Hand-over note after the visit to a machining shop

The customer turns and mills small batches on a row of CNC machines and wants to stop loading them by hand. He needs a six-axis robot arm that travels on a floor track along the row. We expect to sell 120 of these sets a year.

All machines and pallets stand on one side of the track. The free floor strip is 4.5 m long and 1.2 m wide. From its machine-side edge the wrist centre must reach at least 900 mm further, at 1,100 mm above the floor.

- Travel: 3,000 mm to work in, at 1 m/s, crossed end to end in 4 s.
- Payload: 10 kg, gripper included, with its centre up to 100 mm ahead of the tool face and 50 mm off its axis.
- With the arm stretched, a quarter turn about its upright axis in 0.8 s.
- Tool face: ISO 9409-1-40-4-M6. The gripper needs air by a 6 mm hose and 24 V signals.
- Supply: 220 V and 6 bar. The control cabinet stands apart, and its cables must unplug at the track.
- Mass: 1,500 kg at most, because the hall crane will move the set when the row changes.

Chips and coolant reach the floor in front of the machines. The cell is fenced, so nobody is inside while it runs, but fitters will step on the middle of the track. If the travel drive runs away at full speed, the carriage must stop on the track.

The shop works two shifts, with a part change about every minute. Its own fitters do the repairs and the shop pays for them. They want to replace a motor or the arm's cables on site, find every axis's zero again without measuring equipment from outside, and buy wearing parts from stock.

**Design reasoning**

**1. What the brief asks of the axes**

The payload's centre can lie √(180² + 50²) = 187 mm from the wrist's bend axis, because the tool face is 80 mm ahead of it. The other case is the carriage at 1 m/s. I estimate 260 kg for carriage and arm, 10 kg of payload and 20 kg for the rotor's inertia: 290 kg, or 145 J.

**2. Arm lengths and the place of the waist**

The lower arm is 700 mm. The forearm runs 550 mm, 135 mm above the elbow axis. Stretched, that gives 700 + √(550² + 135²) = 1,266 mm from the shoulder, which stands 870 mm high and 110 mm ahead of the waist. At 1,100 mm height the wrist is 1,355 mm from the waist.

The waist stands 90 mm off the track's centre, toward the machines. A central waist would also reach far enough, but the offset gives 90 mm for nothing. Motor, rack and cable chain go on the other side.

**3. Three metres of travel: rack, not screw**

A 40 mm ball screw of 40 mm lead would need 1,500 rpm for 1 m/s. Over 3.6 m it whips at about 400 rpm. A module 2 helical rack has no such limit, and comes in four stock lengths of 1 m.

A 2 kW servo with a 10:1 gearbox drives a 60-tooth pinion, rated at 900 N and 1,570 N peak. 900 N / 290 kg = 3.1 m/s², so the crossing takes 3 + 0.3 = 3.3 s. The drive plate slides in slots to set the backlash.

**4. Keeping chips off the rails**

Bellows would cover everything, but chips cut their folds and nobody may step on them. I use fixed 3 mm steel covers with two 54 mm slots, closed by brushes. Two 30 mm webs pass through and carry the deck. Bearers on bridges support the middle covers, and bars on the beams the outer ones. The pinion runs open under the deck, which the fence allows.

**5. A welded bed**

Two 2 m sections of 150 × 200 × 12 box beam are doweled and bolted together. A beam sags only microns between its feet. Its depth lifts the rails, and its wall takes the side covers' threads. Rail and rack seats are milled after welding and stress relief. Two size 30 rails stand 400 mm apart: even the shoulder's peak of 1,000 N m adds only 2.5 kN a rail.

**6. Stopping a runaway**

The limit switch trips 15 mm past the stroke, and the buffers are met at 120 mm. Braking at 1,570 N takes 290 × 1² / (2 × 1,570) = 92 mm of the 105 between, so switch and driver must react within 13 ms, to be tested.

If the drive pushes on, its peak adds about 44 J over 28 mm of squeeze: 189 J. Two polyurethane buffers at each end are rated 180 J apiece. Hydraulic absorbers about 140 mm long would leave only 25 mm after the switch. At the full 36 mm of squeeze the blocks still have 5 mm of rail.

**7. Six joints: torque needed and given**

Holding torques are estimates at the worst pose, in N m.

| Axis | Needs | Drive, rated / peak |
|---|---|---|
| Waist | 52 kg m² to turn | 320 / 980 |
| Shoulder | 390 | 410 / 1,000 |
| Elbow | 121 | 175 / 450 |
| Forearm roll | 19 | 36 / 98 |
| Wrist bend | 19 | 22 / 53 |
| Flange | 5 | 11 / 30 |

- The waist's cycloidal reducer is hollow, so the harness rises through its middle. The motor stands beside it on a 25:79 gear pair.
- The shoulder's reducer is rated 412 N m and 1,029 peak.
- The elbow is built round a bare strain wave set (178 N m, 459 peak) and a crossed roller bearing of 24.3 kN. With the arm stretched, the waist's peak torque tilts it with about 330 N m, which counts as 2 × 330 / 0.074 = 8.9 kN. Building round the bare set keeps the hub to 118 mm, but makes the joint a bench job.
- Both wrist motors lie in the wrist housing and drive by belts. Behind the elbow they would need shafts through the forearm. Here their 1.4 kg costs the shoulder 1.4 × 9.81 × 1.16 = 16 N m.

The lower arm, 82 × 72 mm with 6 mm walls, sees about 26 MPa at the shoulder's peak. The forearm's neck, 80 mm outside and 67 inside, sees 18 MPa at the elbow's peak.

**8. Iron below, aluminium above**

Base, turret and lower arm are ductile iron. Elbow housing, forearm and wrist housing are A356, because their weight loads the shoulder. At 120 a year sand casting suits all six.

**9. A harness that comes out whole**

The chain feeds two plugs on the arm's base. From there one finished loom climbs a slack loop and the waist tube. 170° over 620 mm is 275° a metre, in cable made for 360. The roll twists the wrist's cables by 190° over 580 mm: 328° a metre. A conduit meets shoulder and elbow on their axes, so those joints only twist it. Fittings, clamps and holders open round the loom, and the plugs that go on past the lower arm fit through the elbow housing's M32 holes.

**10. Making**

- Bed, deck, brackets, stops: laser-cut, bent or sawn steel; seats milled.
- Castings: sand-cast, then machined.
- Wrist body, roll gear case, connector box: milled 6061.
- Shafts, rings, hubs, tool flange: turned C45, but for the nose ring in 6061; the cable tubes, the elbow hub's seal track and the mitre shaft's journals ground.
- Spur gears: hobbed and case-hardened 16MnCr5.
- Rear and wrist covers, guard, conduit and socket holders: laser-sintered PA12, which needs no mould.
- The lower arm's two hub covers: laser-cut aluminium. Skirts: sawn aluminium bar.
- Bought: servos with brakes and absolute encoders, reducers, rails, racks, chain, buffers, belts, bearings, seals.

**11. Assembly and service**

1. Splice, level and anchor the bed; fit rails and racks.
2. Fit blocks, switches, spacers, buffers, end plates and covers.
3. Fit deck, adapter and track drive, then ties, trough and chain.
4. Build the arm upward from the base. Elbow reducer and wrist are built on a bench.
5. Thread the loom, fit the waist motor and the guard, and close the loom's fittings; then fit the wrist, its motors and belts.
6. Grease, set the zeros with pins or the flange's gauge, close the covers.

The track's zero is measured from a block on the bed. The blocks are greased from nipples on the deck.

**12. Check against the brief**

- Reach past the strip's edge, 900 mm: met, 1,076 mm, with the floor pads at that edge.
- Floor strip: met, 4,064 × 1,083 mm over screw heads and feet.
- Mass: met, 1,284 kg. Slings under the beams could slip under the tall arm, so the beams have four welded lifting eyes, any two of which carry the set: on 3 m slings, with the carriage in the middle, an eye's root then sees about 46 MPa. Three ties of 30 × 8 mm bar hold the trough to the beams, or it would dangle from the chain. With half of the trough's 20 kg on one tie, that sees about 100 MPa; this steel, S235, yields at 235.
- Travel and speed: met, 3,000 mm at 1 m/s. Crossing: 3.3 s by calculation, to be tested.
- Quarter turn: 0.8 s takes about 520 N m at the waist by calculation, to be tested. The waist's full 980 N m would ask about 55 N m of the wrist bend when its axis stands upright, over its peak of 53, so the controller must cap the waist's torque.
- Payload: held by estimate, but not shown for the shoulder. It has only 5% in hand on estimated masses, so its 390 N m must be summed from the real ones, and a larger drive fitted if they pass 410. Fast lifts repeated without rest at full reach would exceed its rating, so the controller must space them. The one-minute cycle is to be tested for heat.
- Life: not shown. For reducers, belts and loom it must be worked out at two shifts and a part change a minute.
- Runaway: 189 of 360 J at 1 m/s by calculation, to be tested. The motor could turn about twice as fast, with 4 × 145 = 580 J, and a driver that runs away may not trip itself. So a separate speed monitor in the cabinet reads the frequency in the motor's phases, and takes away the torque within 0.05 s of passing 1.1 m/s; this time is to be tested. At peak force the carriage then reaches 1.1 + 0.05 × 1,570 / 290 = 1.37 m/s, or 145 × 1.37² = 272 J; the buffers are rated at 1 m/s and are to be tested at that speed too. Arm brakes may slip, so zeros are checked afterwards.
- Tool face: met, four M6 on a 40 mm circle.
- Air and signals: met as far as the elbow housing, with a 6 mm union and a 24 V socket; hose and cable on to the gripper are still to be drawn.
- Supply and unplugging: unplugging and air met, with three inlets at the trough. The drives need three-phase 220 V; whether the shop has that is still to be asked.
- Stepping on the middle: a bridge takes 1.5 kN at about 104 MPa, and a 12 × 30 mm bearer midway between two bridges, 585 mm apart, at up to 122, both under the same 235; the 3 mm sheet, which reaches 65 mm past the bearers, is to be tested. Fitters will tread on the outer covers too. Held only at screws 400 mm apart, the rack's cover would see about 700 MPa under the same 1.5 kN, so a bar runs under each outer cover and leads the load down to the beam. The sheet's edge, up to 28 mm past the bars, is to be tested with the rest.
- Chips and coolant: to be tested. The open mesh is the weak spot; if chips get in, it needs a guard, which isn't drawn.
- Repairs: motors and loom come out on site; times to be tested. The brakes come out with the motors, so the set needs a screw prop, which isn't in the model yet: from the floor it must hold up the forearm, or the tool, and keep shoulder, elbow and wrist from dropping. The elbow's bearing seats are finished to measured ring widths, so bearing, ring and hub are replaced as a set.
- Zeros without outside equipment: to be tested. Each arm axis has holes for a pin or gauge, but the pins and gauge themselves have yet to be designed; the track's zero is measured from its block with the shop's own caliper.
- Stock wearing parts: missed in part. Belts, seals, brushes and buffers are stock; the loom, the four spur gears and the elbow's matched set of bearing, ring and hub are made for this arm, and some reducers have flanges made to order. We can keep these as spares on our own shelf, which ties up some money; this stays open until the customer says whether it will do.

design.py (build123d, millimetres) builds the pieces and their assembly, and ends with product, the parts list, where each made piece names the folder of its shop programs. Its other words: bodies: what moves as one, the first standing still; joins: how the copies of a body hold; joints: a tree, each at 0 in the pose drawn; stops: copies that meet at the end of a range; couples: gears, screws, belts and cables; cables: drawn only; order: each copy with the way it comes from, and how far; show: about six seconds of the product at work; stands: false if it is held, hung or bolted down; mounted: what a wall, door or bench holds; slings: cloth or cord fast to two bodies; bends: pressed aside as the other moves; yearly: how many are made in a year; spec: the ratings, loads, sizes and flows of such a product; drives: what moves each axis; tools: tool points with their payload; unit: two parts of one bought reducer or screw; tolerances: datums, sizes and fits that matter, by piece. Part 1 of 7:

FILE: design.py
"""Six-axis arm on an enclosed, rack-driven floor track. The track runs along y; the carriage stands at home, y = 0."""

import math
from bisect import bisect
from collections import namedtuple
from functools import cache
from itertools import accumulate

from build123d import *


# ---------------------------------------------------------------- axes
SEAT_Z = 415  # the arm's seat above the floor
WAIST_X = 90  # axis 1 from the track's centre
SHOULDER_OFFSET, SHOULDER_Z = 110, 870  # axis 2, ahead of axis 1 and above the floor
ARM_LENGTH = 700  # axis 2 to axis 3
ELBOW_OFFSET = 135  # axis 3 to axis 4
FOREARM_LENGTH = 550  # axis 3 to axis 5, along axis 4
FLANGE_REACH = 80  # axis 5 to the tool face
STROKE, SWITCH_PAST = 3000, 15  # to work in, and on from either end until a limit switch trips
PAYLOAD = 10  # kg
WAIST_RANGE, SHOULDER_RANGE, ELBOW_RANGE = [-170, 170], [-90, 145], [-160, 85]

# ---------------------------------------------------------------- bed: two welded sections, bolted end to end
SECTION, BED_START = 2000, -500
SECTION_Y = (BED_START + SECTION / 2, BED_START + 1.5 * SECTION)
BED_MIDDLE, BED_END = BED_START + SECTION, BED_START + 2 * SECTION
BED_HALF, BED_Z = 285, 65  # outer face and underside of the beams
BEAM_W, BEAM_H, BEAM_WALL, BEAM_R = 150, 200, 12, 18
BEAM_X, BEAM_TOP = BED_HALF - BEAM_W / 2, BED_Z + BEAM_H
PLATE_T, FLANGE_T = 20, 18  # end plates, foot plates and floor pads; the end flanges, once faced
BEAM_LENGTH = SECTION - 2 * FLANGE_T
EAR_X, EAR_Z, EAR_HOLE_X = 318, (107, 233), 301  # the ears that splice one section to the next
END_HOLE_X, END_HOLE_Z, STOP_HOLE_Z, END_TOP, END_NOTCH_X = 238, (134, 204), 311, 414, 277
SPLICE_Z, SPLICE_DOWEL = sum(END_HOLE_Z) / 2, (10, 35)  # one in each ear: the datum of the rail and rack seats
CROSS_W, CROSS_H, CROSS_WALL, CROSS_R, CROSS_Y = 80, 140, 8, 12, (-875, -290, 290, 875)
CROSS_LENGTH, CROSS_TOP = 2 * (BED_HALF - BEAM_W), BED_Z + (BEAM_H + CROSS_H) / 2
FOOT_X, FOOT_LENGTH, FOOT_Y = (183, 322), 160, (-875, 0, 875)
GUSSET_T, GUSSET_Y, GUSSET_H, GUSSET_TOP_X = 10, 62, 41, 310
PAD_X, PAD_LENGTH, PAD_CUP, ANCHOR_X = (283, 369), 160, 6, 345
HOLD_DOWN_Y, ANCHOR_Y = 34, 55  # on both sides of each levelling screw
RAIL_X, RAIL_Z, RAIL_LENGTH = 200, 286, 3830
RAIL_W, RAIL_H, RAIL_PITCH, RAIL_SINK, RAIL_CAP = 28, 26, 80, 12, (14, 3.5)  # size 30 profile rail, ISO 12090-1
BLOCK_W, BLOCK_H, BLOCK_HOLES, BLOCK_PORT_Y = 90, 42, (72, 52), 42  # its flanged block, greased from above
BLOCK_Y = 205  # leaves 41 of rail beyond the blocks when the buffers are met
RAIL_PAD_W, RAIL_PAD_H, RAIL_PAD_LENGTH = 50, 25, 1920
RACK_MODULE, RACK_HELIX, RACK_SIZE, RACK_LENGTH = 2, 19.5283, 24, 1000  # 19 deg 31' 42": 150 teeth to the metre
RACK_X, RACK_Z, RACK_HOLE_X, RACK_HOLE_PITCH, RACK_SINK = -266, 320, -9, 125, 7  # its back and underside
RACK_PITCH = math.pi * RACK_MODULE / math.cos(math.radians(RACK_HELIX))
PITCH_LINE_X = RACK_X - RACK_SIZE + RACK_MODULE
RACK_BAR_W, RACK_BAR_H, RACK_BAR_STEP = 30, 60, 18
COVER_Z, COVER_T, COVER_LENGTH, SLOT_W = 360, 3, 998, 54  # underside of the covers, and the carriage's slots
COVER_Y = [BED_START + SECTION / 4 + k * SECTION / 2 for k in range(4)]
COVER_SCREW_Y = (-400, 0, 400)
SIDE_COVER_Z, SIDE_SCREW_Z, RACK_LIP_Z, RACK_COVER_SCREW_X = 234, 241, 347, -260
BRIDGE_W, BRIDGE_LENGTH, BRIDGE_T = 240, 50, 5
BEARER_X, BEARER_W, BEARER_H = 102, 12, 30  # under the top covers, which may be stepped on
SIDE_BEARER, RACK_BEARER = (257, 6), (10, COVER_Z - BEAM_TOP - RACK_BAR_H)  # under the outer covers, which are trodden on too: x and width; width and height
LIFT_Y, LIFT_Z, LIFT_EYE = 1300, 180, (46, 36, 36, 20)  # the lifting eyes, from the bed's middle; their reach, radius, hole and thickness
BRIDGE_TOP = COVER_Z - BEARER_H
SENSOR_Z, SENSOR_THREAD, SENSOR_LENGTH = 342, 62, 68
BRACKET_X, BRACKET_T, BRACKET_TOP = (162, 252), 20, 355
BUFFER_D, BUFFER_H, BUFFER_Z = 70, 60, 320  # cellular polyurethane, with room to bulge between beam and covers
BUFFER_STUD, BUFFER_PLATE_T, BUFFER_CAP = (12, 18), 2.5, (60, 4)  # its stud, and the steel plate and cap that are bonded to it
ZERO_BLOCK, ZERO_SCREW_Y = (33, 240, 20), SECTION / 4 - COVER_SCREW_Y[-1]

# ---------------------------------------------------------------- carriage and its drive
SPACER_Z, SPACER_W, SPACER_LENGTH, SPACER_FOOT, SPACER_H = RAIL_Z + BLOCK_H, 96, 580, 20, 44
WEB_W, WEB_LENGTH, WEB_SCREW_Y = 30, 570, (-200, -100, 0, 100, 200)
STRIKE_T, STRIKE_Z, STRIKE_SCREW_X, STRIKE_GAP = 10, (292, 355), 38, 2  # the plates that meet the buffers, and their gap round the rail
CARRIAGE_HALF = SPACER_LENGTH / 2 + STRIKE_T
OVERTRAVEL = -(BED_START + BRACKET_T + BUFFER_H) - CARRIAGE_HALF  # until the buffers are touched; the drive brakes between switch and buffer
SWITCH_Y = (-CARRIAGE_HALF - SWITCH_PAST, STROKE + CARRIAGE_HALF + SWITCH_PAST)
DECK_Z, DECK_T, DECK_HALF, DECK_LENGTH, SKIM = 371, 25, 310, 600, 1
DECK_TOP = DECK_Z + DECK_T
TONGUE_X, TONGUE_Y, DECK_WINDOW = -455, (-200, 170), 144
ADAPTER_W, ADAPTER_T = 280, SEAT_Z - DECK_TOP + SKIM
ADAPTER_SCREWS, ADAPTER_DOWELS = ((122, 60), (50, 122)), ((0, 122), (0, -122))
SKIRT_X, SKIRT_T, SKIRT_Z, SKIRT_LENGTH, SKIRT_Y, SKIRT_SCREW_Y = 300, 15, 290, 140, 220, 50
PINION_TEETH, PINION_HUB_D, PINION_HUB = 60, 120, 26  # it runs open under the deck: the track works inside a fenced cell
PINION_TURN = Rot(0, 0, -11 * 360 / PINION_TEETH)  # at home its set screw looks toward the near end
LOCK_D, LOCK_H, LOCK_SCREW, LOCK_SCREWS = 60, 20, 6, 12  # the taper locking assembly in its underside
DRIVE_X = PITCH_LINE_X - PINION_TEETH * RACK_PITCH / (2 * math.pi)
DRIVE_PLATE, DRIVE_SLOTS, SLOT_PLAY = (136, 210, 12), (48, 86), 4
GEARBOX_Z = DECK_TOP - SKIM + DRIVE_PLATE[2]
GEARBOX_W, GEARBOX_PILOT, GEARBOX_PCD, GEARBOX_SHAFT, GEARBOX_H, GEARBOX_TIP, TRACK_RATIO = 115, 110, 130, 32, 119, 161, 10
GEARBOX_NECK, GEARBOX_RIB = (46, 40, 52), (7, 16)  # radius, bottom and top; the ribs round it
ADJUSTER, ADJUSTER_X, ADJUSTER_SCREW_Y, PUSH_SCREW_Z = (20, 70, 16), -440, 22, 7
EARTH_SCREW, EARTH_AT, DECK_CLAMP_AT = 5, (-350, -174), (-270, -137)
DECK_CLAMP, DECK_WAYS = (16, 66, 24), ((13, 12), (-15, 16), (26, 6))  # holds the arm's two cables and its air hose: y and diameter of each
FELT_TEETH, FELT_Y = 17, 120
FELT_X = PITCH_LINE_X - FELT_TEETH * RACK_PITCH / (2 * math.pi)

# ---------------------------------------------------------------- cable chain
CHAIN_X, CHAIN_W, CHAIN_H, CHAIN_R, CHAIN_Z, CHAIN_PITCH, CHAIN_WALL = -622, 82, 48, 167, 121, 75, 1.5
CHAIN_TOW_Y, CHAIN_FIXED_Y, CHAIN_FOOT, CHAIN_SCREW_X = -195, 1380, 36, 37
CHAIN_LOOP_Y = CHAIN_TOW_Y - 1.5 * CHAIN_PITCH  # the chain stays slack with the buffers squeezed right in
TOW_Z = CHAIN_Z + 2 * CHAIN_R
TOW_X, TOW_T, TOW_W, TOW_Y, TOW_GUSSET = (-690, -563, -405), 5, 80, -160, (60, 44)
TOW_SCREWS = [(x, TOW_Y + y) for x in (-442, -418) for y in (-25, 25)]
TROUGH_W, TROUGH_T, TROUGH_TOP, TROUGH_LIP, TROUGH_LENGTH = 100, 2, 152, 10, 1300
STAND_W, STAND_H, STAND_T, STAND_FEET, STAND_LENGTH, STAND_Y = 116, 72, 4, 184, 60, range(-400, 2001, 600)
CRADLE_T, CRADLE_TOP, CRADLE_LENGTH = 3, 145, 40
TIE_T, TIE_W, TIE_Z, TIE_ENDS, TIE_FOOT_Z = 8, 30, 125, (20, 250), 45  # hold the trough to the bed when it is lifted
TIE_Y = (-400, 1400, 2000)  # where a stand lies opposite a thread in the beam
INLET_Y, INLET_SCREW_X, TROUGH_EARTH_Y = (1570, 1790, 2010), 38, 1925  # signals and air, the track's power, the arm's power
INLET, INLET_WALL, INLET_ENTRY_Z, INLET_BORE, INLET_MODULES = (58, 104, 62), 4, 29, 25, (34, 82)  # heavy-duty connector size 16B, EN 175301-801
CLINCH_HOLE = 6.4  # of a self-clinching nut M5

# ---------------------------------------------------------------- servos, IEC 60072 style flanges
Servo = namedtuple("Servo", "frame pilot pcd screw flange shaft shaft_length stator brake encoder plug")
TRACK_SERVO = Servo(100, 95, 115, 8, 14, 22, 45, 184, 34, 34, 24)
WAIST_SERVO = Servo(80, 70, 90, 6, 8, 19, 35, 130, 42, 30, 24)
SHOULDER_SERVO = Servo(100, 95, 115, 8, 14, 22, 45, 135, 40, 30, 24)
ELBOW_SERVO = Servo(80, 70, 90, 6, 8, 19, 35, 100, 36, 28, 20)
ROLL_SERVO = Servo(60, 50, 70, 5, 7, 14, 30, 58, 32, 20, 12)
WRIST_SERVO = Servo(40, 30, 46, 4, 6, 8, 25, 54, 28, 18, 5)
TIE_SCREW, TIE_SCREW_ANGLE = 5, 25
PLUG_D, PLUG_NECK, PLUG_THREAD, PLUG_NUT, PLUG_LENGTH = 14.5, 12.5, (12, 8), 10, 30  # M12 x 1 connectors of the roll servo and the tool, IEC 61076-2
LATCH_PLUG, LATCH_SOCKET, LATCH_NOSE, LATCH_BARB = (7, 13, 8), (-6, 11), 7, 0.5  # the wrist servos' 8-way connectors: the plug, the socket's ends from its panel
KEYS = {14: (5, 2), 19: (6, 2.5), 22: (6, 2.5), 32: (10, 3)}  # DIN 6885: shaft, width, height above the shaft

# ---------------------------------------------------------------- reducers, with heights from the seat of their flange
# The roll reducer and the elbow's set have their catalogue's sizes; the others have those of their class, with flanges and bolt circles made to order
# A spigot centres each output and each bought case, and a diamond dowel clocks it. The case's, at pin_angle, stands in a through hole, whose other end takes the mastering pin.
Reducer = namedtuple("Reducer", "d flange pcd screws screw body body_top spigot spigot_length out out_top out_pcd out_screws out_screw pin pin_angle")
WAIST_REDUCER = Reducer(226, 34, 202, 8, 10, 186, 34, 182, 30, 176, 39, 156, 8, 10, 8, -45)
SHOULDER_REDUCER = Reducer(159, 24, 147, 16, 6, 136, 46, 136, 12, 100, 52, 72, 8, 10, 6, -90)
ELBOW_REDUCER = Reducer(110, 44, 100, 12, 5, 88, 48, 110, 17, 68, 52, 40, 8, 8, 5, -75)  # built here, round a strain wave set and a crossed roller bearing
ROLL_REDUCER = Reducer(115, 9, 102, 12, 4, 90, 18, 90, 27.5, 76, 21, 57, 12, 4, 4, 90)
BEND_REDUCER = Reducer(79, -7, 71, 8, 4, 62, 18, 62, 9, 44, 27, 27, 6, 5, 4, 90)  # its flange lies on the input side
FLANGE_REDUCER = Reducer(79, 7, 71, 8, 4, 62, 9, 62, 17, 44, 14, 17, 6, 4, 4, 90)  # its output is drilled to order, inside the tool flange's recess
WAIST_RATIO, SHOULDER_RATIO, ELBOW_RATIO, ROLL_RATIO, BEND_RATIO, FLANGE_RATIO = 32.54, 126, 120, 50, 100, 50
OUTPUT_PIN_PCD = {ELBOW_REDUCER: 58, BEND_REDUCER: 34, FLANGE_REDUCER: 34}  # of the dowel, where the screws' circle has no room for it
WAIST_ROOM, WAIST_CRANK_WAYS, WAIST_DRAIN_Z = (84, 160, -24), (100, 10), -20  # the waist reducer's gear room: diameters and floor; circle and size of the grease's three ways through its gears; its drain
SPLINE_W, CUP_PD, CUP_DEPTH, CUP_ROOM = 14, 81.28, 23.8, 83  # the elbow's cup set, size 32: circular spline, pitch circle, from the spline to the output face, the bore it turns in
CUP_BOSS, CUP_BORE, CUP_BOSS_T, CUP_WASHER_T = 52, 26, 6.8, 2.5
GENERATOR_HUB, GENERATOR_WALL, END_SCREW = (31.4, 6.2), 5, 6  # the hub's diameter and how far it stands out; the wall that the end screw draws onto the motor's shaft
CROSS_ROLLER, ROLLER_PCD, ROLLER_D, ELBOW_SEAL = (60, 90, 13), 74.2, 4.9, (68, 80, 8)
CLAMP_DISC_T, CUP_RELIEF, HUB_PLUG = 6, 1, 16
NIP, NIP_TOLERANCE = 0.08, 0.03  # the bearing stands so much above its seats, so that cap and disc clamp it; each seat is finished to its ring's measured width
SPLINE_Z = SPLINE_W - ELBOW_REDUCER.spigot_length
CUP_Z = SPLINE_Z + CUP_DEPTH
BEARING_Z = (CUP_Z + CLAMP_DISC_T, CUP_Z + CLAMP_DISC_T + CROSS_ROLLER[2])
ELBOW_HUB_D = 118
PILOT = 3  # how deep a reducer's output sits in its link
PLAY = 0.04  # of a spigot in its bore, on the diameter
RING_PLAY = 0.1  # of the elbow's bearing ring in its milled bore; it is set true to the circular spline with a dial gauge before its screws are tightened
TIGHT = 0.05  # of a pressed tube or pin, on the diameter
SOFT_GRIP = 2  # of rubber or foam, on the diameter
BEARING_GRIP = 0.01  # of an N7 seat on an outer ring, and of a k5 journal in an inner one
LEAD_IN, DRAFT = 0.5, 1.5
EDGE_BREAK, BRUSHED_EDGE = 0.4, 0.25  # on cut edges that a hand meets: milled on plates and castings, brushed on long sheets
SEAT_PIN, SEAT_PIN_SHANK, SEAT_PIN_HEAD = 8, 12, 10  # a round and a diamond pin locate the adapter on the deck, and another pair the base on the adapter
DIAMOND_GRIP = 0.02  # a diamond pin's shank is p6 in H7, so that it can't turn
DIAMOND_LAND = 0.18  # of a diamond pin's diameter; with PLAY on its head, its hole may lie 0.11 nearer or further

# ---------------------------------------------------------------- base and turret
BASE_W, BASE_CORNER, BASE_FLANGE, BASE_R, BASE_BORE, BASE_H, BASE_RELIEF = 228, 30, 26, 113, 176, 189, (76, 8)
BASE_RIDGE = (10, 0.8)  # down each side of the barrel: width and height
BASE_BOLT, BASE_DOWELS = 94, ((105, -68), (-68, 105))
FLOOR_D, FLOOR_T, FLOOR_Z, FLOOR_PCD = 204, 3, 16, 192  # closes the base above its relief
BOX_GASKET, FOAM_GASKET = (1, 0.8), (2, 1.4)  # thickness as cut, and squeezed
BOX_X, BOX, BOX_WALL, BOX_BACK, BOX_SCREW = -116, (134, 118, 56), 5, 9, (60, 52)
GLAND_PITCH = 1.5  # of the vents' and outlets' threads
BOX_Z, BASE_WINDOW = BASE_FLANGE + BOX[1] / 2, (92, 80)
PLUG_Y, PLUG_SCREW, PLUG_WINDOW, PLUG_ENTRY = 24, (16, 51.5), (35, 86), (-47, 16)  # heavy-duty connector size 16B, EN 175301-801
BOARD, BOARD_HOLE, BOARD_Y, STANDOFF = (108, 60, 1.6), (50, 25), 16, 20
BOARD_SOCKETS = ((-2, 24), (38, 24), (-38, 12))  # brake lines in, brakes, encoders
BOX_LEDGE, CLIP_BAR, CLIP_BAR_Y, CLIP_BAR_SCREW = (-43.5, 17), (84, 15, 12), -46, (36, -48)  # the ledge's y and z; the bar on it that holds the harness
WAIST_FILL, WAIST_DRAIN_ANGLE = (-52, 25), 45  # grease goes in at the turret's deck, and out at the base's far side, below the reducer's gears
CELL_AT, CELL_PEGS = (-40, -19), ((2.75, 6), (49.25, -6))  # an AA holder's plus pin, and its pegs from there
STOP_BLOCK, STOP_FINGER, STOP_PAD, STOP_SCREW_PITCH = (64, 41, 20), (14, 17), (20, 12, 3), 38
TURRET_Z = SEAT_Z + BASE_H + WAIST_REDUCER.out_top - PILOT
TURRET_R, TURRET_H, TURRET_DECK, TURRET_STEP_X = (110, 125), 60, 44, 50
HUB_Y, SHOULDER_HUB_Y, ELBOW_HUB_Y = -28, 20, 12  # the reducers' seats and the motors' seats
TURRET_BOLTS, TURRET_BOLT_Z = (40, 55, 125, 140, 222, 240, 258, 276), 32  # degrees round the waist, where a driver passes motor, upright and boss
WAIST_MODULE, WAIST_GEAR_TEETH, WAIST_PINION_TEETH, WAIST_GEAR_W, GEAR_ROOM = 1.5, 79, 25, 13, (128, 28)
PINION_ROOM = (44, 37)  # blind, so that the grease stays in
WAIST_MOTOR_Y = WAIST_MODULE * (WAIST_GEAR_TEETH + WAIST_PINION_TEETH) / 2
WAIST_HUB_D, WAIST_HUB_PCD, WAIST_HUB_TOP = 72, 61, 47  # the reducer's hollow input
WAIST_TUBE, WAIST_GEAR_BORE = (45, 40, 124), 50  # outside, bore, length
TUBE_SEAL_Z, TUBE_WAYS, BUNDLE_WAY = (21, 36), ((-12, 6, 8), (-5, 14, 6), (5, 12, 8), (13, 4, 6)), (-2, -8, 18)  # x, y and diameter of what passes the tube
MOTOR_PAD_X, MOTOR_PAD_Y = 41, WAIST_MOTOR_Y - 44  # half the width of the waist motor's seat, and where it begins
TUNNEL_W, TUNNEL_Z = 48, (50, 80)
CLAMP_AT, CLAMP_H, CLAMP_WAY_H, CLAMP_WAYS = (26, 90), 18, 11, ((-12, 8), (-3, 6), (6, 8), (15, 6))  # holds four cables above the waist's twist
LUG_X, LUG_T, LUG_TOP, LUG_NECK_Z, LUG_TIP_Z = 118, 16, 50, -33, -50
LUG_W, LUG_ROOT_Z, LUG_NECK, LUG_SCREW_Y, LUG_SCREW_Z = 100, 11, (26, 20), (14, 38), 30
GUARD_Z, GUARD_PEAK, GUARD_WALL, GUARD_LEAN = (-16, 59), 79, 3, 7
GUARD_BEAD, GUARD_BEADS, GUARD_RECESS = (3, 1.5), ((23, -88), (50, -72)), (-78, 44, 10)  # width and height; z and end of each; x, z and diameter
GUARD_SCREWS = ((-98, 45), (-98, -45), (-48, -96))
GUARD_Y, GUARD_NOSE_Y, GUARD_NOSE_WALL, GUARD_SLOT = -174, -144, 5, (20, 40)  # the slot lets the harness out of the nose

# ---------------------------------------------------------------- lower arm: along it, across it, front and back (depths
ARM_MID, ARM_WALL, ARM_BACK, ARM_SEAT_Y, ARM_FLOOR_Y = -130, 6, -96, -158, -101
ARM_ROWS = [(z, -half, half, front, ARM_BACK, 6, ARM_MID) for z, half, front in (
    (-100, 62, -156), (20, 60, -156), (65, 51, -156), (115, 45, -156), (150, 43, -162), (185, 42, -168), (250, 41, -168),
    (525, 41, -168), (565, 41, -162), (610, 42, -156), (655, 45, -156), (690, 47, -156), (772, 47, -156))]
ARM_ENDS = dict(start=(100, "z"), end=(72, "z"))
ARM_WINDOWS, ARM_BOSSES = (92, 68), (110, 84)
SHOULDER_COVER = [(0, -86), (30, -70), (49, -30), (52, 5), (42, 62), (24, 102), (0, 111)]
ELBOW_COVER = [(0, 54), (22, 43), (36, 18), (39, -6), (36, -45), (31, -76)]
HUB_COVER_T, SHOULDER_COVER_SCREWS, ELBOW_COVER_SCREWS = 4, ((22, -62), (26, 72)), ((17, 38), (23, -62))
CONDUIT_D, CONDUIT_SLOT_W, CONDUIT_SLOTS = 25, 30, ((34, 118), (534, 636))  # IEC 61386 size 25, divisible lengthwise: a bore of 20 for a bundle of 17.5
FITTING_D, FITTING_BORE, FITTING_HOLE, FITTING_BEND, FITTING_COLLAR, FITTING_FOOT = 30, 19, 25.5, 24, 10, 5  # the conduit's M25 fittings
FITTING_SLIT, FILM_HINGE, PLUG_WAY = 0.3, 0.8, 32  # every fitting opens; the plugs pass the M32 threads of the elbow housing's two
HOLDER_BRANCH, HOLDER_H, HOLDER_GAP, HOLDER_RIB = 18, 58, 0.2, (22.4, 1.5)  # above a hub cover; under its lid; the ribs' bore and width
HOLDER_FOOT_SCREW, HOLDER_LID_SCREWS, HOLDER_LID_SEAT, EARTH_WAY = (-8, 8), ((-8, 20), (19.5, 38)), 4, (5, 12)  # the earth lead's way in holder and cover
TAPPING, TAPPING_HOLES = (3.5, 13), (2.7, 4, 7.2)  # screw for plastics; its pilot, clearance and counterbore
CONDUIT_Y = ARM_SEAT_Y - HUB_COVER_T - HOLDER_BRANCH
ARM_PADS, ARM_PAD_SCREW_X = ((131, -165), (168, -173), (482, -175), (518, -175)), 9
ARM_LAND, ARM_RIB = (31, 182, 530, -169), ((27, 616), (22, 538), 6)  # the flat on its front: half width, ends, y; the ribs beside the upper slot: ends and width
USER_SCREW = 5  # in the pads for the user's clips and valves

# ---------------------------------------------------------------- end stops: cast bosses, met by bumpers on two lugs on the lower arm's back
Boss = namedtuple("Boss", "radius angle length width")  # round its axis; the length lies along the swing
SHOULDER_BOSSES, ELBOW_BOSS = (Boss(95, -138, 46, 24), Boss(120, -86, 36, 40)), Boss(83, 52, 77, 24)
SHOULDER_BOSS_Y, ELBOW_BOSS_Y, STOP_DRAFT, STOP_PAST = -88, -93, 1, 1.5  # their tops; degrees of draft, and past the range
BUMPER_D, BUMPER_STUD, SHOULDER_BUMPER_Y, ELBOW_BUMPER_Y = 25, (8, 10), (-76, -48), -82.5
SHOULDER_LUG_Y, SHOULDER_LUG_FACE, SHOULDER_LUG_PEAK, SHOULDER_LUG_PAD = -33, 34, (-5, 146), (38, 86, 152, -91)  # the pad: half width, ends, top
ELBOW_LUG_Y, ELBOW_LUG, ELBOW_LUG_Z = -69, (35, 30), ARM_LENGTH - 72

# ---------------------------------------------------------------- elbow housing: along it, underside and top, far and near side
ELBOW_ROWS = [(x, low, high, -96, near, (n, 2.8), 0) for x, low, high, near, n in ((-28, 64, 213, 70, 3), (20, 62, 212, 70, 2.8), (60, 66, 207, 69, 2.3), (98, 68, 202, 67, 2))]
ELBOW_REAR, ELBOW_FRONT, ELBOW_WALL, ELBOW_FRONT_WALL = ELBOW_ROWS[0][0], ELBOW_ROWS[-1][0], 6, 14
ELBOW_FLOOR_Z = 80  # the room's floor is flat, so that the wall thickens where the neck joins it
ENTRY_AT, ENTRY_Y, EXIT_AT, EXIT_Y, EXIT_BOSS = (38, 183), -72, (8, 92), 98, (44, 42)
VALVE_PAD, VALVE_PAD_Z, VALVE_PAD_STOCK, VALVE_SCREWS = (15, 50, 48), 220, 3, (17, 15)  # its middle, length and width; its face, and what is milled off it
OUTLET_X, OUTLET_Y, OUTLET_Z, OUTLET_THREADS, OUTLET_WALL = (16, 44), 94, 180, (16, 12), 24  # the tool's signals and its air, on the far side
CLIP_POST_AT, CLIP_POST_H = (-16, 31), 25  # on the gear case's back, from axis 4
ELBOW_LAND, ELBOW_RIB, ELBOW_MARK = ((-24, 14), (108, ELBOW_OFFSET)), (60, 84, 5), (20, 22, 87)  # on the near side: x and z; ends and width; length, width and x
REAR_SCREWS = ((-44, -47), (-44, 54), (62, -49), (62, 56))  # from axis 4
REAR_COVER_WALL = 3
CASE_FLANGE, CASE_NOSE_D, CASE_SPIGOT, CASE_MOTOR_X, CASE_SEAT_X, CASE_FLOOR_X = 10, 118, 86, 72, 134, 87
CASE_SCREW_PCD, CASE_SCREW_ANGLES, CASE_LOBE_SCREW = 104, (75, 135, 225, 285), (66, 43)
ROLL_MODULE, ROLL_GEAR_TEETH, ROLL_PINION_TEETH, ROLL_GEAR_W = 1, 64, 40, 11
ROLL_MOTOR_Y = ROLL_MODULE * (ROLL_GEAR_TEETH + ROLL_PINION_TEETH) / 2
ROLL_HUB_D, ROLL_HUB_PCD, ROLL_HUB_END, ROLL_TUBE, ROLL_GEAR_BORE = 42, 35.5, -33.5, (25, 21, 99), 29

# ---------------------------------------------------------------- forearm: radius, and distance from axis 3
FOREARM_WEB = (CASE_SEAT_X + ROLL_REDUCER.out_top, CASE_SEAT_X + ROLL_REDUCER.out_top + 10)
FOREARM_FLANGE = (383, 401)
FOREARM_OUTSIDE = [(66, 110), (68, 116, 12), (68.5, 141, 30), (48, 188, 40), (40, 363, 20), (49.5, FOREARM_FLANGE[0] - 5), (49.5, FOREARM_FLANGE[0])]
FOREARM_MOUTH = [(61, 110), (61, 136, 20), (56.5, FOREARM_WEB[0] - 2.5, 2), (50, FOREARM_WEB[0] - 2.5)]
FOREARM_SEAT_D, FOREARM_SEAT_X = (44, 66), 168  # the turned ring that the screws' heads bear on
FOREARM_INSIDE = [(FOREARM_SEAT_D[0] / 2, FOREARM_WEB[1]), (FOREARM_SEAT_D[0] / 2, FOREARM_SEAT_X + 3), (48.5, FOREARM_SEAT_X + 3, 3), (41, 189, 30), (33.5, 365), (33.5, FOREARM_FLANGE[1])]
FOREARM_BOSSES, FOREARM_BOSS_R, WRIST_SPIGOT, WRIST_BOLT = (231, 327), 52, (72, 4), (48, 28)
FOREARM_MARK = (70.5, 12)  # the pad round its mastering hole: radius and length
WRIST_DOWEL, WRIST_DOWEL_Y = 5, 46
CABLE_DISC, CABLE_DISC_PCD, CABLE_DISC_HOLE = (5, 4.2), 14, 3.5  # thickness as cut, and squeezed; its holes grip cables of 4
ZERO_PIN, ROLL_ZERO_X, BEND_ZERO_X, ZERO_PLUG = 4, 118, 43, 5  # the mastering pin of roll and bend, its holes from axes 3 and 5, the plug of the second

# ---------------------------------------------------------------- wrist, from axis 5 (widths
WRIST_R, WRIST_HALF, FORK_HALF, BAY_X, BAY_HALF, BAY_WALL = 50, 56, 41.5, (-129, -80), (46, 44), 6
WRIST_REAR = FOREARM_FLANGE[1] - FOREARM_LENGTH
COVER_LUGS, WRIST_COVER_DEPTH, WRIST_COVER_WALL = ((-91, 54), (15, 52)), 30, 3
COVER_PANEL, COVER_RIB, COVER_RELIEF = (-92, 28), (-108, 12), 1.2  # on its crown: rear end and half width; x and width; their height
BELT_PITCH, BELT_TEETH, BELT_W, PULLEY_TEETH, PULLEY_Y = 3, 94, 9, 24, 60.5  # HTD 3M
BELT_SPAN, WRIST_MOTOR_Z = (BELT_TEETH - PULLEY_TEETH) * BELT_PITCH / 2, 22
BELT_SLANT = math.degrees(math.asin(WRIST_MOTOR_Z / BELT_SPAN))
WRIST_MOTOR_X = -BELT_SPAN * math.cos(math.radians(BELT_SLANT))
MOTOR_PLATE_T, MOTOR_PLATE_SCREWS = 4, ((34, 10), (2, -30))  # from the motor's shaft
CABLE_WINDOW, CABLE_MOUTH = ((BAY_X[0], -107), (-BAY_HALF[1], -27)), 84  # where the harness comes up under each cover; its way into the bay
SOCKET_X, SOCKET_Y, SOCKET_Z, SOCKET_PANEL, SOCKET_FOOT = (-123.5, -113), -20, 12, (23, 2, 21), (22, 16, 3)  # the two sockets beside each motor, and their holder
SOCKET_SCREW_X, SOCKET_SCREW_Y = (-100, -89), -27
BEND_SEAT_Y, FLANGE_SEAT_X, BODY_HALF, BODY_CORNER, BODY_WEB, GEAR_BORE, MITRE_WAY = 51, 52, 40, 26, 7, 37, 24
TRUNNION_BEARING, TRUNNION_BEARING_Y, TRUNNION_Y, TRUNNION_PCD = (50, 65, 7), -46, (-22, -39, -55), 43.5
TRUNNION_COLLAR, TRUNNION_PILOT, RETAINER_PLAY = 53, 24, 0.3  # diameters of the collar and the retainer, and of the retainer's pilot
SHAFT_BEARING, SHAFT_D, MITRE_TEETH, MITRE_BACK = (8, 16, 5), 8, 20, 20  # 688; module 1 mitre gears
MITRE_SHIM = (10, 2)  # behind each mitre gear, chosen to set its mounting distance
PULLEY_SPACER = (MITRE_SHIM[0], PULLEY_Y + TRUNNION_Y[2])  # behind the mitre shaft's pulley, it shuts in the outer bearing
SPACER_LEAD_IN = 0.3  # at both ends of its bore
NOSE_T, NOSE_D, NOSE_H, NOSE_BORE, NOSE_RECESS, NOSE_SEAL = 3, 64, 13, 52, 2.2, (50, 58, 4)
TOOL_D, TOOL_PCD, TOOL_RECESS, TOOL_DOWEL = 50, 40, 25, 6  # ISO 9409-1-40-4-M6

# ---------------------------------------------------------------- grease nipple, DIN 71412 A
GREASE_NIPPLE_D = 6  # thread, major diameter
GREASE_NIPPLE_DEEP = 5.5  # length of the thread
GREASE_NIPPLE_AF = 7  # hexagon, across flats
GREASE_NIPPLE_BODY = 3  # height of the hexagon
GREASE_NIPPLE_ANGLE = 0  # the head's lean from the thread's axis
GREASE_NIPPLE_Z = 3  # height at which the head's axis leaves the thread's
GREASE_NIPPLE_OUT = 0  # along the head's axis to its foot
GREASE_NIPPLE_HEAD = 6.5  # diameter of the head's bead, which the coupler grips

# ---------------------------------------------------------------- retaining clip 18 x 12, rubber-lined, with legs long enough for a cap screw's head to pass the loop
P_CLIP_D, P_CLIP_W, P_CLIP_T, P_CLIP_LINER, P_CLIP_WIDE = 18, 12, 0.8, 1.5, 14.4  # the bundle; the band; the rubber's thickness and width
P_CLIP_HOLE, P_CLIP_HX, P_CLIP_END, P_CLIP_LEGS = 5.3, 17, 23, 1.8  # the screw's hole; from the bundle's axis to it and to the legs' end; both legs' height
P_CLIP_BEND, P_CLIP_RUN, P_CLIP_ARC = 1.5, 7.49, 297  # inner radius of the upper leg's bend; the rubber on the lower leg, and round the loop
P_CLIP_Z = P_CLIP_D / 2 + P_CLIP_LINER + P_CLIP_T

# ---------------------------------------------------------------- screws: pitch, clearance hole, counterbore, head
PITCH = {3: 0.5, 4: 0.7, 5: 0.8, 6: 1, 8: 1.25, 10: 1.5, 12: 1.75, 16: 2, 25: 1.5, 32: 1.5}
CLEAR = {3: 3.4, 4: 4.5, 5: 5.5, 6: 6.6, 8: 9, 10: 11, 12: 13.5, 16: 17.5}
COUNTERBORE = {3: 6.5, 4: 8, 5: 9.5, 6: 11, 8: 15, 10: 18, 12: 20, 16: 26}
HEAD = {3: (5.5, 2.5), 4: (7, 3), 5: (8.5, 4), 6: (10, 5), 8: (13, 6), 10: (16, 8), 12: (18, 10), 16: (24, 14)}
POINT = math.tan(math.radians(20))  # a 140 degree drill's point, for each mm of radius

UP, DOWN, RIGHT, LEFT, BACK, FRONT = (0, 0, 1), (0, 0, -1), (1, 0, 0), (-1, 0, 0), (0, 1, 0), (0, -1, 0)
ON_BASE, UNDER = (Align.CENTER, Align.CENTER, Align.MIN), (Align.CENTER, Align.CENTER, Align.MAX)
BOTH = (-1, 1)
HALF_TURN, OVER = Rot(0, 0, 180), Rot(180, 0, 0)


# ================================================================ places and features
def facing(x, y, z, way=UP, across=None):
    """A place whose z axis looks along way."""
    return Plane((x, y, z), x_dir=across or (BACK if way[0] else RIGHT), z_dir=way).location


def polar(radius, angle):
    return radius * math.cos(math.radians(angle)), radius * math.sin(math.radians(angle))


def ring(place, pcd, count, start=0):
    return [place * Pos(*polar(pcd / 2, start + 360 * k / count)) for k in range(count)]


def corners(place, x, y):
    return [place * Pos(i * x, j * y) for i in BOTH for j in BOTH]


def raised(places, height):
    return [place * Pos(0, 0, height) for place in places]


def within(frames, places):
    return [frame * place for frame in frames for place in places]


def row(pitch, count):
    return [(k - (count - 1) / 2) * pitch for k in range(count)]


def turned(*profile):
    """A solid of revolution about z, from (radius, z) corners; a third number rounds its corner."""
    with BuildPart() as solid:
        with BuildSketch(Plane.XZ) as outline:
            Polygon(*[corner[:2] for corner in profile], align=None)
            for r, z, blend in [corner for corner in profile if len(corner) > 2]:
                fillet(outline.vertices().sort_by_distance((r, z))[0], blend)
        revolve(axis=Axis.Z)
    return solid.part


def block(x, y, z):
    """A box between two values of each coordinate."""
    return Solid.make_box(x[1] - x[0], y[1] - y[0], z[1] - z[0], Plane((x[0], y[0], z[0])))


def remove(tool, places):
    with Locations(*places):
        add(tool, mode=Mode.SUBTRACT)


def drilled(places, d, depth, blind=False):
    remove(turned((0, 0), (d / 2, 0), (d / 2, -depth), (0, -depth - blind * POINT * d / 2)), places)


def tapped(places, d, depth, through=False, pitch=None):
    """Threads stand at their major diameter; under a blind one the tap drill runs on for two pitches."""
    pitch = pitch or PITCH[d]
    core, floor = round(d - pitch + 0.01, 1) / 2, -depth - 2 * pitch
    end = [(0, -depth)] if through else [(core, -depth), (core, floor), (0, floor - POINT * core)]
    remove(turned((0, 0), (d / 2, 0), (d / 2, -depth), *end), places)


def reamed(places, d, depth):
    """A blind H7 dowel hole."""
    remove(turned((0, 0), (d / 2, 0), (d / 2, -depth), (d / 2 - 0.1, -depth), (d / 2 - 0.1, -depth - 1), (0, -depth - 1 - POINT * (d / 2 - 0.1))), places)


def dowelled(place, d, to_point=False):
    """The H7 hole for one half of a dowel that is twice as long as thick; to_point: reamed right down to the drill's point."""
    if to_point:
        drilled([place], d, d + 1, blind=True)
    else:
        reamed([place], d, d + 0.5)


def counterbored(places, screw, sink, depth):
    head, hole = COUNTERBORE[screw] / 2, CLEAR[screw] / 2
    remove(turned((0, 0), (head, 0), (head, -sink), (hole, -sink), (hole, -depth), (0, -depth)), places)


def bored(place, d, depth):
    """An H7 seat with its lead-in."""
    remove(turned((0, 0), (d / 2 + LEAD_IN, 0), (d / 2, -LEAD_IN), (d / 2, -depth), (0, -depth)), [place])


def break_edges(plate, axis=Axis.Z):
    """Chamfers both faces of a plate all round."""
    faces = plate.faces().sort_by(axis)
    chamfer(faces[0].edges() + faces[-1].edges(), EDGE_BREAK)


def brush_edges(sheet, t):
    """Breaks the cut edges of a sheet that lies along y."""
    faces = sheet.faces().sort_by(Axis.Y)
    sides = [face for face in faces if abs(face.area - t * sheet.part.bounding_box().size.Y) < 0.1]
    chamfer(Compound([faces[0], faces[-1], *sides]).edges(), BRUSHED_EDGE)


def keyway(shaft, z0, z1):
    width, height = KEYS[shaft]
    add(block((0, shaft / 2 + height + 0.3), (-width / 2, width / 2), (z0, z1)), mode=Mode.SUBTRACT)


def drafted(outline, plane, above, below=0, angle=DRAFT):
    """A cast prism: the outline lies on the parting plane and leans in on both sides of it."""
    with BuildPart() as prism:
        for height in (above, -below):
            if height:
                extrude(plane * outline, amount=abs(height), dir=plane.z_dir * math.copysign(1, height), taper=angle)
    return prism.part


def softened(prism, radius):
    """A prism along y with the rims of its two ends rounded."""
    ends = prism.faces().sort_by(Axis.Y)
    return prism.fillet(radius, ends[0].edges() + ends[-1].edges())


def rounded_polygon(points, radius):
    with BuildSketch() as outline:
        Polygon(*points, align=None)
        fillet(outline.vertices(), radius)
    return outline.sketch


def disc(d, x=0, y=0):
    with BuildSketch() as outline:
        with Locations((x, y)):
            Circle(d / 2)
    return outline.sketch


def oblong(length, width, x=0, y=0, turn=0):
    with BuildSketch() as outline:
        with Locations((x, y)):
            SlotOverall(length, width, rotation=turn)
    return outline.sketch


def folded(line, t, length):
    """A bent sheet along y, from the corners (x, z) of its middle surface; all bends are square."""
    points = [Vector(*p) for p in line]
    ways = [(b - a).normalized() for a, b in zip(points, points[1:])]
    lefts = [Vector(-w.Y, w.X) * (t / 2) for w in ways]
    shifts = [lefts[0], *(a + b for a, b in zip(lefts, lefts[1:])), lefts[-1]]
    with BuildPart() as sheet:
        with BuildSketch(Plane.XZ) as outline:
            Polygon(*[p - s for p, s in zip(points, shifts)], *[p + s for p, s in zip(points, shifts)][::-1], align=None)
            for k in range(1, len(points) - 1):
                inward = math.copysign(1, ways[k - 1].cross(ways[k]).Z)
                for side, radius in ((inward, bend_radius(t)), (-inward, bend_radius(t) + t)):
                    fillet(outline.vertices().sort_by_distance(points[k] + shifts[k] * side)[0], radius)
        extrude(amount=length / 2, both=True)
    return sheet.part


def bend_radius(t):
    return t if t < 4 else 1.25 * t


def teeth(module, count, helix=0):
    """Involute teeth at 20 degrees, one of them centred on +x, thinned by a twentieth of the module."""
    lean = math.cos(math.radians(helix))
    pressure, pitch_r = math.atan(math.tan(math.radians(20)) / lean), module * count / lean / 2
    base, root, tip = pitch_r * math.cos(pressure), pitch_r - 1.25 * module, pitch_r + module
    involute = lambda a: math.tan(a) - a
    half = lambda r: math.degrees(math.pi / (2 * count) - module / (40 * pitch_r) + involute(pressure) - involute(math.acos(min(base / r, 1))))
    radii, edges = (root, (max(root, base) + tip) / 2, tip), []
    for k in range(count):
        turn = 360 * k / count
        rise, fall = [polar(r, turn - half(r)) for r in radii], [polar(r, turn + half(r)) for r in radii[::-1]]
        edges += [Edge.make_three_point_arc(*rise), Edge.make_line(rise[-1], fall[0]), Edge.make_three_point_arc(*fall),
                  Edge.make_line(fall[-1], polar(root, turn + 360 / count - half(root)))]
    return Face(Wire(edges))


def helical(count, width):
    """A right-handed wheel that meshes with the rack, centred on z = 0."""
    twist = 360 * width * math.tan(math.radians(RACK_HELIX)) / (count * RACK_PITCH)
    outline = Pos(0, 0, -width / 2) * Rot(0, 0, -twist / 2) * teeth(RACK_MODULE, count, RACK_HELIX)
    return Solid.extrude_linear_with_rotation(outline, (0, 0, -width / 2), (0, 0, width), twist)


# ================================================================ sculpted bodies
def section(x, y0, y1, z0, z1, n, mid, slope, side):
    """The outline across X at x: y0 to y1 wide at height mid, z0 to z1 high. n: 2 an ellipse, 3 full, 6 nearly square; (above, below) if they differ. Both halves lean in from mid by slope, the draft."""
    y, half, edges = (y0 + y1) / 2, (y1 - y0) / 2, []
    for high, power in zip((z1 - mid, z0 - mid), n if isinstance(n, tuple) else (n, n)):
        if abs(high) < 1e-6:
            edges.append(Edge.make_line((x, y1, mid), (x, y0, mid)))
            continue
        lean = min(slope * abs(high), 0.6 * half)
        turns = [k * math.pi / 400 for k in range(401)]
        rise = [abs(math.sin(t)) ** (2 / power) if 0 < k < 400 else 0 for k, t in enumerate(turns)]
        fine = [Vector(x, y + (half - lean * r) * math.copysign(abs(math.cos(t)) ** (2 / power), math.cos(t)), mid + high * r) for t, r in zip(turns, rise)]
        run = [0, *accumulate((b - a).length for a, b in zip(fine, fine[1:]))]
        spots = [(bisect(run, s := run[-1] * k / 12) - 1, s) for k in range(1, 12)]
        points = [fine[0], *(fine[i] + (fine[i + 1] - fine[i]) * ((s - run[i]) / (run[i + 1] - run[i])) for i, s in spots), fine[-1]]
        ways = [Vector(0, -lean, way * high).normalized() * (run[-1] / 12) for way in (1, -1)]
        edges.append(Edge.make_spline(points, ways, parameters=list(range(13)), scale=False))
    return Wire([edges[side < 0], Edge.make_line((x, y0, mid), (x, y1, mid))] if side else edges)


def rounded(s, depth, how):
    """Rows that close the end s over depth: a "dome", a barrel about "y" or "z" (which narrows at its tip, for draft), or "flat" with an edge of that radius."""
    x, y0, y1, z0, z1, n, mid = s
    y, out = (y0 + y1) / 2, []
    for f in (0.12, 0.2, 0.3, 0.4, 0.5, 0.6, 0.7, 0.8, 0.87, 0.93, 0.97, 0.99, 1):
        fy, fz = {"dome": (f, f), "y": (1, f), "z": (f, 1 - (1 - f) ** 4 * 1.3), "flat": (1, 1)}[how]
        edge = abs(depth) * (1 - f) * (how == "flat")
        out.append((x + depth * (1 - math.sqrt(1 - f * f)), y + (y0 - y) * fy + edge, y + (y1 - y) * fy - edge, mid + (z0 - mid) * fz + edge, mid + (z1 - mid) * fz - edge, n, mid))
    return out

def even(rows):
    """Rows at even steps, on curves that pass through the given ones and never overshoot them: a loft through uneven sections bulges."""
    flat = [(*r[:5], *(r[5] if isinstance(r[5], tuple) else (r[5], r[5])), r[6]) for r in rows]
    steps = [math.hypot(b[0] - a[0], max(abs(v - u) for u, v in zip(a[1:5], b[1:5]))) for a, b in zip(flat, flat[1:])]
    rates = [[(v - u) / h for u, v in zip(a, b)] for a, b, h in zip(flat, flat[1:], steps)]
    slopes = [rates[0], *([2 * p * q / (p + q) if p * q > 0 else 0 for p, q in zip(a, b)] for a, b in zip(rates, rates[1:])), rates[-1]]
    out, count = [], min(max(round(sum(steps) / 15), 20), 40)
    for i in range(count):
        s, k = i * sum(steps) / (count - 1), 0
        while k < len(steps) - 1 and s > steps[k]:
            s, k = s - steps[k], k + 1
        t, h = s / steps[k], steps[k]
        r = [(1 + 2 * t) * (1 - t) ** 2 * a + t * (1 - t) ** 2 * h * p + t * t * (3 - 2 * t) * b + t * t * (t - 1) * h * q for a, b, p, q in zip(flat[k], flat[k + 1], slopes[k], slopes[k + 1])]
        out.append((*r[:5], (r[5], r[6]), r[7]))
    return out


def laid(rows, wall, start, end, past):
    rows = [(*r[:5], r[5] if len(r) > 5 else 2.5, r[6] if len(r) > 6 else (r[3] + r[4]) / 2) for r in rows]
    if wall:
        slope = lambda k, i: (rows[min(k + 1, len(rows) - 1)][i] - rows[max(k - 1, 0)][i]) / (rows[min(k + 1, len(rows) - 1)][0] - rows[max(k - 1, 0)][0])
        rows = [(r[0], *(r[i] + wall * math.hypot(1, slope(k, i)) * (1 if i % 2 else -1) for i in range(1, 5)), *r[5:]) for k, r in enumerate(rows)]
    for way, how in ((1, start), (-1, end)):
        first, rest = (rows[0], rows[1:]) if way > 0 else (rows[-1], rows[-2::-1])
        first = (first[0] + way * (wall if how else -past * bool(wall)), *first[1:])
        rows = ((rounded(first, way * max(how[0] - wall, 1), how[1]) if how else [first]) + rest)[::way]
    return even(rows)


def body(rows, wall=0.0, start=None, end=None, side=0, past=1.0, draft=1.5, at=Plane.XY):
    """A smooth solid along X through rows (x, y0, y1, z0, z1, n, mid); n and mid may be left off; mid = z0 (a flat bottom) is for solid bodies with square or dome ends only.
    start, end: (depth, "dome", "y", "z" or "flat") closes that end inside the first or last x, round or with an edge radius, and the next row lies further in than depth; None cuts it square and leaves it open.
    With wall: the room inside, which runs past an open end. side: 1 or -1 gives only what lies above or below mid; a room then reaches 1 past it, so that a half shell is the one less the other. at: where X, Y and Z lie."""
    rows = [(*r[:6], r[6] - side * bool(wall)) for r in laid(rows, wall, start, end, past)]
    near = [(rows[max(k - 1, 0)], rows[min(k + 1, len(rows) - 1)]) for k in range(len(rows))]
    steep = [min(math.hypot(1, max(abs(b[1] - a[1]), abs(b[2] - a[2])) / (b[0] - a[0])), 4) for a, b in near]
    return Solid.make_loft([at * section(*r, math.tan(math.radians(draft)) * s, side) for r, s in zip(rows, steep)])


# ================================================================ bed
SIDE_VIEW = Plane.XZ  # x across the track, z up; its normal looks at the near end
SECTION_SCREW_Y = [middle + y for middle in (-SECTION / 4, SECTION / 4) for y in COVER_SCREW_Y]
BEAM_HOLES = [facing(BEAM_W / 2, y, SIDE_SCREW_Z - BED_Z, RIGHT) for y in SECTION_SCREW_Y]
RAIL_PAD_HOLES = [facing(0, y, RAIL_Z - BEAM_TOP) for y in row(RAIL_PITCH, RAIL_PAD_LENGTH // RAIL_PITCH)]
RACK_HOLES = [facing(RACK_HOLE_X, y, RACK_SIZE) for y in row(RACK_HOLE_PITCH, RACK_LENGTH // RACK_HOLE_PITCH)]
TOP_COVER_HOLES = [facing(side * BEARER_X, y, COVER_T) for side in BOTH for y in COVER_SCREW_Y]
RACK_BEARER_HOLES = [facing(0, y, RACK_BEARER[1]) for y in COVER_SCREW_Y]
HOLD_DOWN_HOLES = [facing(0, side * HOLD_DOWN_Y, PLATE_T) for side in BOTH]
END_HOLES = [facing(side * END_HOLE_X, -PLATE_T, z, FRONT) for side in BOTH for z in (*END_HOLE_Z, STOP_HOLE_Z)]
ZERO_HOLES = [facing(-ZERO_BLOCK[0], side * ZERO_SCREW_Y, SIDE_SCREW_Z - EAR_Z[1], LEFT) for side in BOTH]
EARTH_HOLE = facing(0, 0, CROSS_H / 2, UP, BACK)
BRIDGE_LINE = [(side * (BRIDGE_W - BRIDGE_T) / 2, z) for side in BOTH for z in (BRIDGE_TOP - BRIDGE_T / 2, CROSS_TOP)[::side]]
SIDE_COVER_LINE = [(RAIL_X + SLOT_W / 2, COVER_Z + COVER_T / 2), (BED_HALF + COVER_T / 2, COVER_Z + COVER_T / 2), (BED_HALF + COVER_T / 2, SIDE_COVER_Z)]
RACK_COVER_LINE = [(-RAIL_X - SLOT_W / 2, COVER_Z + COVER_T / 2), (-BED_HALF - COVER_T / 2, COVER_Z + COVER_T / 2), (-BED_HALF - COVER_T / 2, RACK_LIP_Z)]


@cache
def make_beam():
    with BuildPart() as beam:
        with BuildSketch(SIDE_VIEW):
            with Locations((0, BEAM_H / 2)):
                RectangleRounded(BEAM_W, BEAM_H, BEAM_R)
                RectangleRounded(BEAM_W - 2 * BEAM_WALL, BEAM_H - 2 * BEAM_WALL, BEAM_R - BEAM_WALL, mode=Mode.SUBTRACT)
        extrude(amount=BEAM_LENGTH / 2, both=True)
        tapped(BEAM_HOLES, 5, BEAM_WALL, through=True)
    return beam.part


@cache
def make_end_flange():
    """Closes a beam. Its ear takes the splice's dowel and bolts, its tapped holes the end plate. Origin: the middle of its faced side."""
    ear, hole = EAR_X - BEAM_X, EAR_HOLE_X - BEAM_X
    with BuildPart() as flange:
        with BuildSketch(SIDE_VIEW):
            RectangleRounded(BEAM_W, 2 * (BEAM_TOP - SPLICE_Z), 12)
            with Locations((ear / 2, 0)):
                RectangleRounded(ear, EAR_Z[1] - EAR_Z[0], 12)
        extrude(amount=-FLANGE_T)
        for z in END_HOLE_Z:
            drilled([facing(hole, 0, z - SPLICE_Z, FRONT)], CLEAR[12], FLANGE_T)
            tapped([facing(END_HOLE_X - BEAM_X, 0, z - SPLICE_Z, FRONT)], 12, FLANGE_T, through=True)
        drilled([facing(hole, 0, 0, FRONT)], SPLICE_DOWEL[0], FLANGE_T)
    return flange.part


@cache
def make_cross_member():
    with BuildPart() as member:
        with BuildSketch(Plane.YZ):
            RectangleRounded(CROSS_W, CROSS_H, CROSS_R)
            RectangleRounded(CROSS_W - 2 * CROSS_WALL, CROSS_H - 2 * CROSS_WALL, CROSS_R - CROSS_WALL, mode=Mode.SUBTRACT)
        extrude(amount=CROSS_LENGTH / 2, both=True)
        tapped([EARTH_HOLE], EARTH_SCREW, CROSS_WALL, through=True)  # a vent for welding; next to the splice it takes the section's earth screw
    return member.part


@cache
def make_cover_bridge():
    with BuildPart() as bridge:
        add(folded(BRIDGE_LINE, BRIDGE_T, BRIDGE_LENGTH))
        drilled([facing(0, 0, BRIDGE_TOP)], 20, BRIDGE_T)  # the driver's way to the earth screw
    return bridge.part


@cache
def make_cover_bearer():
    """Runs the length of a section on its bridges. The hole at either end takes an M12 proximity switch."""
    with BuildPart() as bearer:
        Box(BEARER_W, 2 * COVER_LENGTH, BEARER_H, align=ON_BASE)
        tapped([facing(0, y, BEARER_H) for y in SECTION_SCREW_Y], 5, 10)
        drilled([facing(BEARER_W / 2, side * (SECTION_Y[0] - SWITCH_Y[0]), SENSOR_Z - BRIDGE_TOP, RIGHT) for side in BOTH], 12.5, BEARER_W)
    return bearer.part


@cache
def make_side_cover_bearer():
    """Stands on the beam, under the whole length of the side covers."""
    with BuildPart() as bearer:
        Box(SIDE_BEARER[1], 2 * COVER_LENGTH, COVER_Z - BEAM_TOP, align=ON_BASE)
    return bearer.part


@cache
def make_rack_cover_bearer():
    """Stands on the rack bar's shoulder, where the cover's screws hold it."""
    with BuildPart() as bearer:
        Box(RACK_BEARER[0], COVER_LENGTH, RACK_BEARER[1], align=ON_BASE)
        drilled(RACK_BEARER_HOLES, CLEAR[5], RACK_BEARER[1])
    return bearer.part


@cache
def make_lifting_eye():
    """Takes the bow of a 2 t shackle, which can lean both ways. Origin: in the beam's outer face."""
    reach, radius, hole, t = LIFT_EYE
    with BuildPart() as eye:
        with BuildSketch(SIDE_VIEW):
            Rectangle(reach, 2 * radius, align=(Align.MIN, Align.CENTER))
            with Locations((reach, 0)):
                Circle(radius)
                Circle(hole / 2, mode=Mode.SUBTRACT)
        extrude(amount=t / 2, both=True)
        chamfer(eye.edges().filter_by(GeomType.CIRCLE).group_by(SortBy.RADIUS)[0], 2)
    return eye.part


@cache
def make_rail_pad():
    """The rail lies against the shoulder on its outer side."""
    with BuildPart() as pad:
        Box(RAIL_PAD_W, RAIL_PAD_LENGTH, RAIL_PAD_H, align=ON_BASE)
        add(block((-RAIL_PAD_W, RAIL_W / 2), (-SECTION, SECTION), (RAIL_Z - BEAM_TOP, RAIL_PAD_H)), mode=Mode.SUBTRACT)
        tapped(RAIL_PAD_HOLES, 8, 13)
    return pad.part


@cache
def make_rack_bar():
    """Origin: under the rack's back. The step carries the rack, the shoulder the bearers of its cover."""
    seat, top = RACK_Z - BEAM_TOP, RACK_BAR_H
    with BuildPart() as bar:
        with BuildSketch(SIDE_VIEW):
            Polygon((-RACK_BAR_STEP, 0), (RACK_BAR_W - RACK_BAR_STEP, 0), (RACK_BAR_W - RACK_BAR_STEP, top), (0, top), (0, seat), (-RACK_BAR_STEP, seat), align=None)
        extrude(amount=SECTION / 2, both=True)
        for middle in (-SECTION / 4, SECTION / 4):
            tapped(within([Pos(0, middle, seat - RACK_SIZE)], RACK_HOLES), 6, 15)
            tapped([facing(RACK_COVER_SCREW_X - RACK_X, middle + y, top) for y in COVER_SCREW_Y], 5, 9)
    return bar.part


@cache
def make_foot_plate():
    """Origin: under the levelling screw."""
    with BuildPart() as plate:
        with BuildSketch():
            with Locations((sum(FOOT_X) / 2 - EAR_HOLE_X, 0)):
                RectangleRounded(FOOT_X[1] - FOOT_X[0], FOOT_LENGTH, 5)
        extrude(amount=PLATE_T)
        tapped([facing(0, 0, PLATE_T)], 16, PLATE_T, through=True)
        drilled(HOLD_DOWN_HOLES, CLEAR[12], PLATE_T)
    return plate.part


@cache
def make_foot_gusset():
    """Origin: under the beam's outer face, whose corner it follows."""
    with BuildPart() as gusset:
        with BuildSketch(SIDE_VIEW):
            Polygon((-8, 0), (FOOT_X[1] - BED_HALF, 0), (FOOT_X[1] - BED_HALF, 8), (GUSSET_TOP_X - BED_HALF, GUSSET_H), (-8, GUSSET_H), align=None)
            with Locations((-BEAM_W / 2, BEAM_H / 2)):
                RectangleRounded(BEAM_W, BEAM_H, BEAM_R, mode=Mode.SUBTRACT)
        extrude(amount=GUSSET_T / 2, both=True)
    return gusset.part


@cache
def make_floor_pad():
    """Origin: under the levelling screw, whose tip stands in the cup. Two screws draw the foot down on it; the outer holes take M16 anchors."""
    with BuildPart() as pad:
        with BuildSketch():
            with Locations((sum(PAD_X) / 2 - EAR_HOLE_X, 0)):
                RectangleRounded(PAD_X[1] - PAD_X[0], PAD_LENGTH, 6)
            with Locations(*[(ANCHOR_X - EAR_HOLE_X, side * ANCHOR_Y) for side in BOTH]):
                Circle(10, mode=Mode.SUBTRACT)
        extrude(amount=PLATE_T)
        drilled([facing(0, 0, PLATE_T)], 16.5, PAD_CUP)
        tapped(HOLD_DOWN_HOLES, 12, PLATE_T, through=True)
    return pad.part


@cache
def make_end_plate():
    """Origin: on the floor, under the middle of its inner face."""
    half = [(END_NOTCH_X, BED_Z), (END_NOTCH_X, EAR_Z[0]), (EAR_X, EAR_Z[0]), (EAR_X, EAR_Z[1]), (BED_HALF, EAR_Z[1]), (BED_HALF, END_TOP)]
    with BuildPart() as plate:
        extrude(SIDE_VIEW * rounded_polygon(half + [(-x, z) for x, z in half[::-1]], 12), amount=PLATE_T)
        break_edges(plate, Axis.Y)
        drilled(END_HOLES + [facing(side * EAR_HOLE_X, -PLATE_T, z, FRONT) for side in BOTH for z in END_HOLE_Z], CLEAR[12], PLATE_T)
    return plate.part
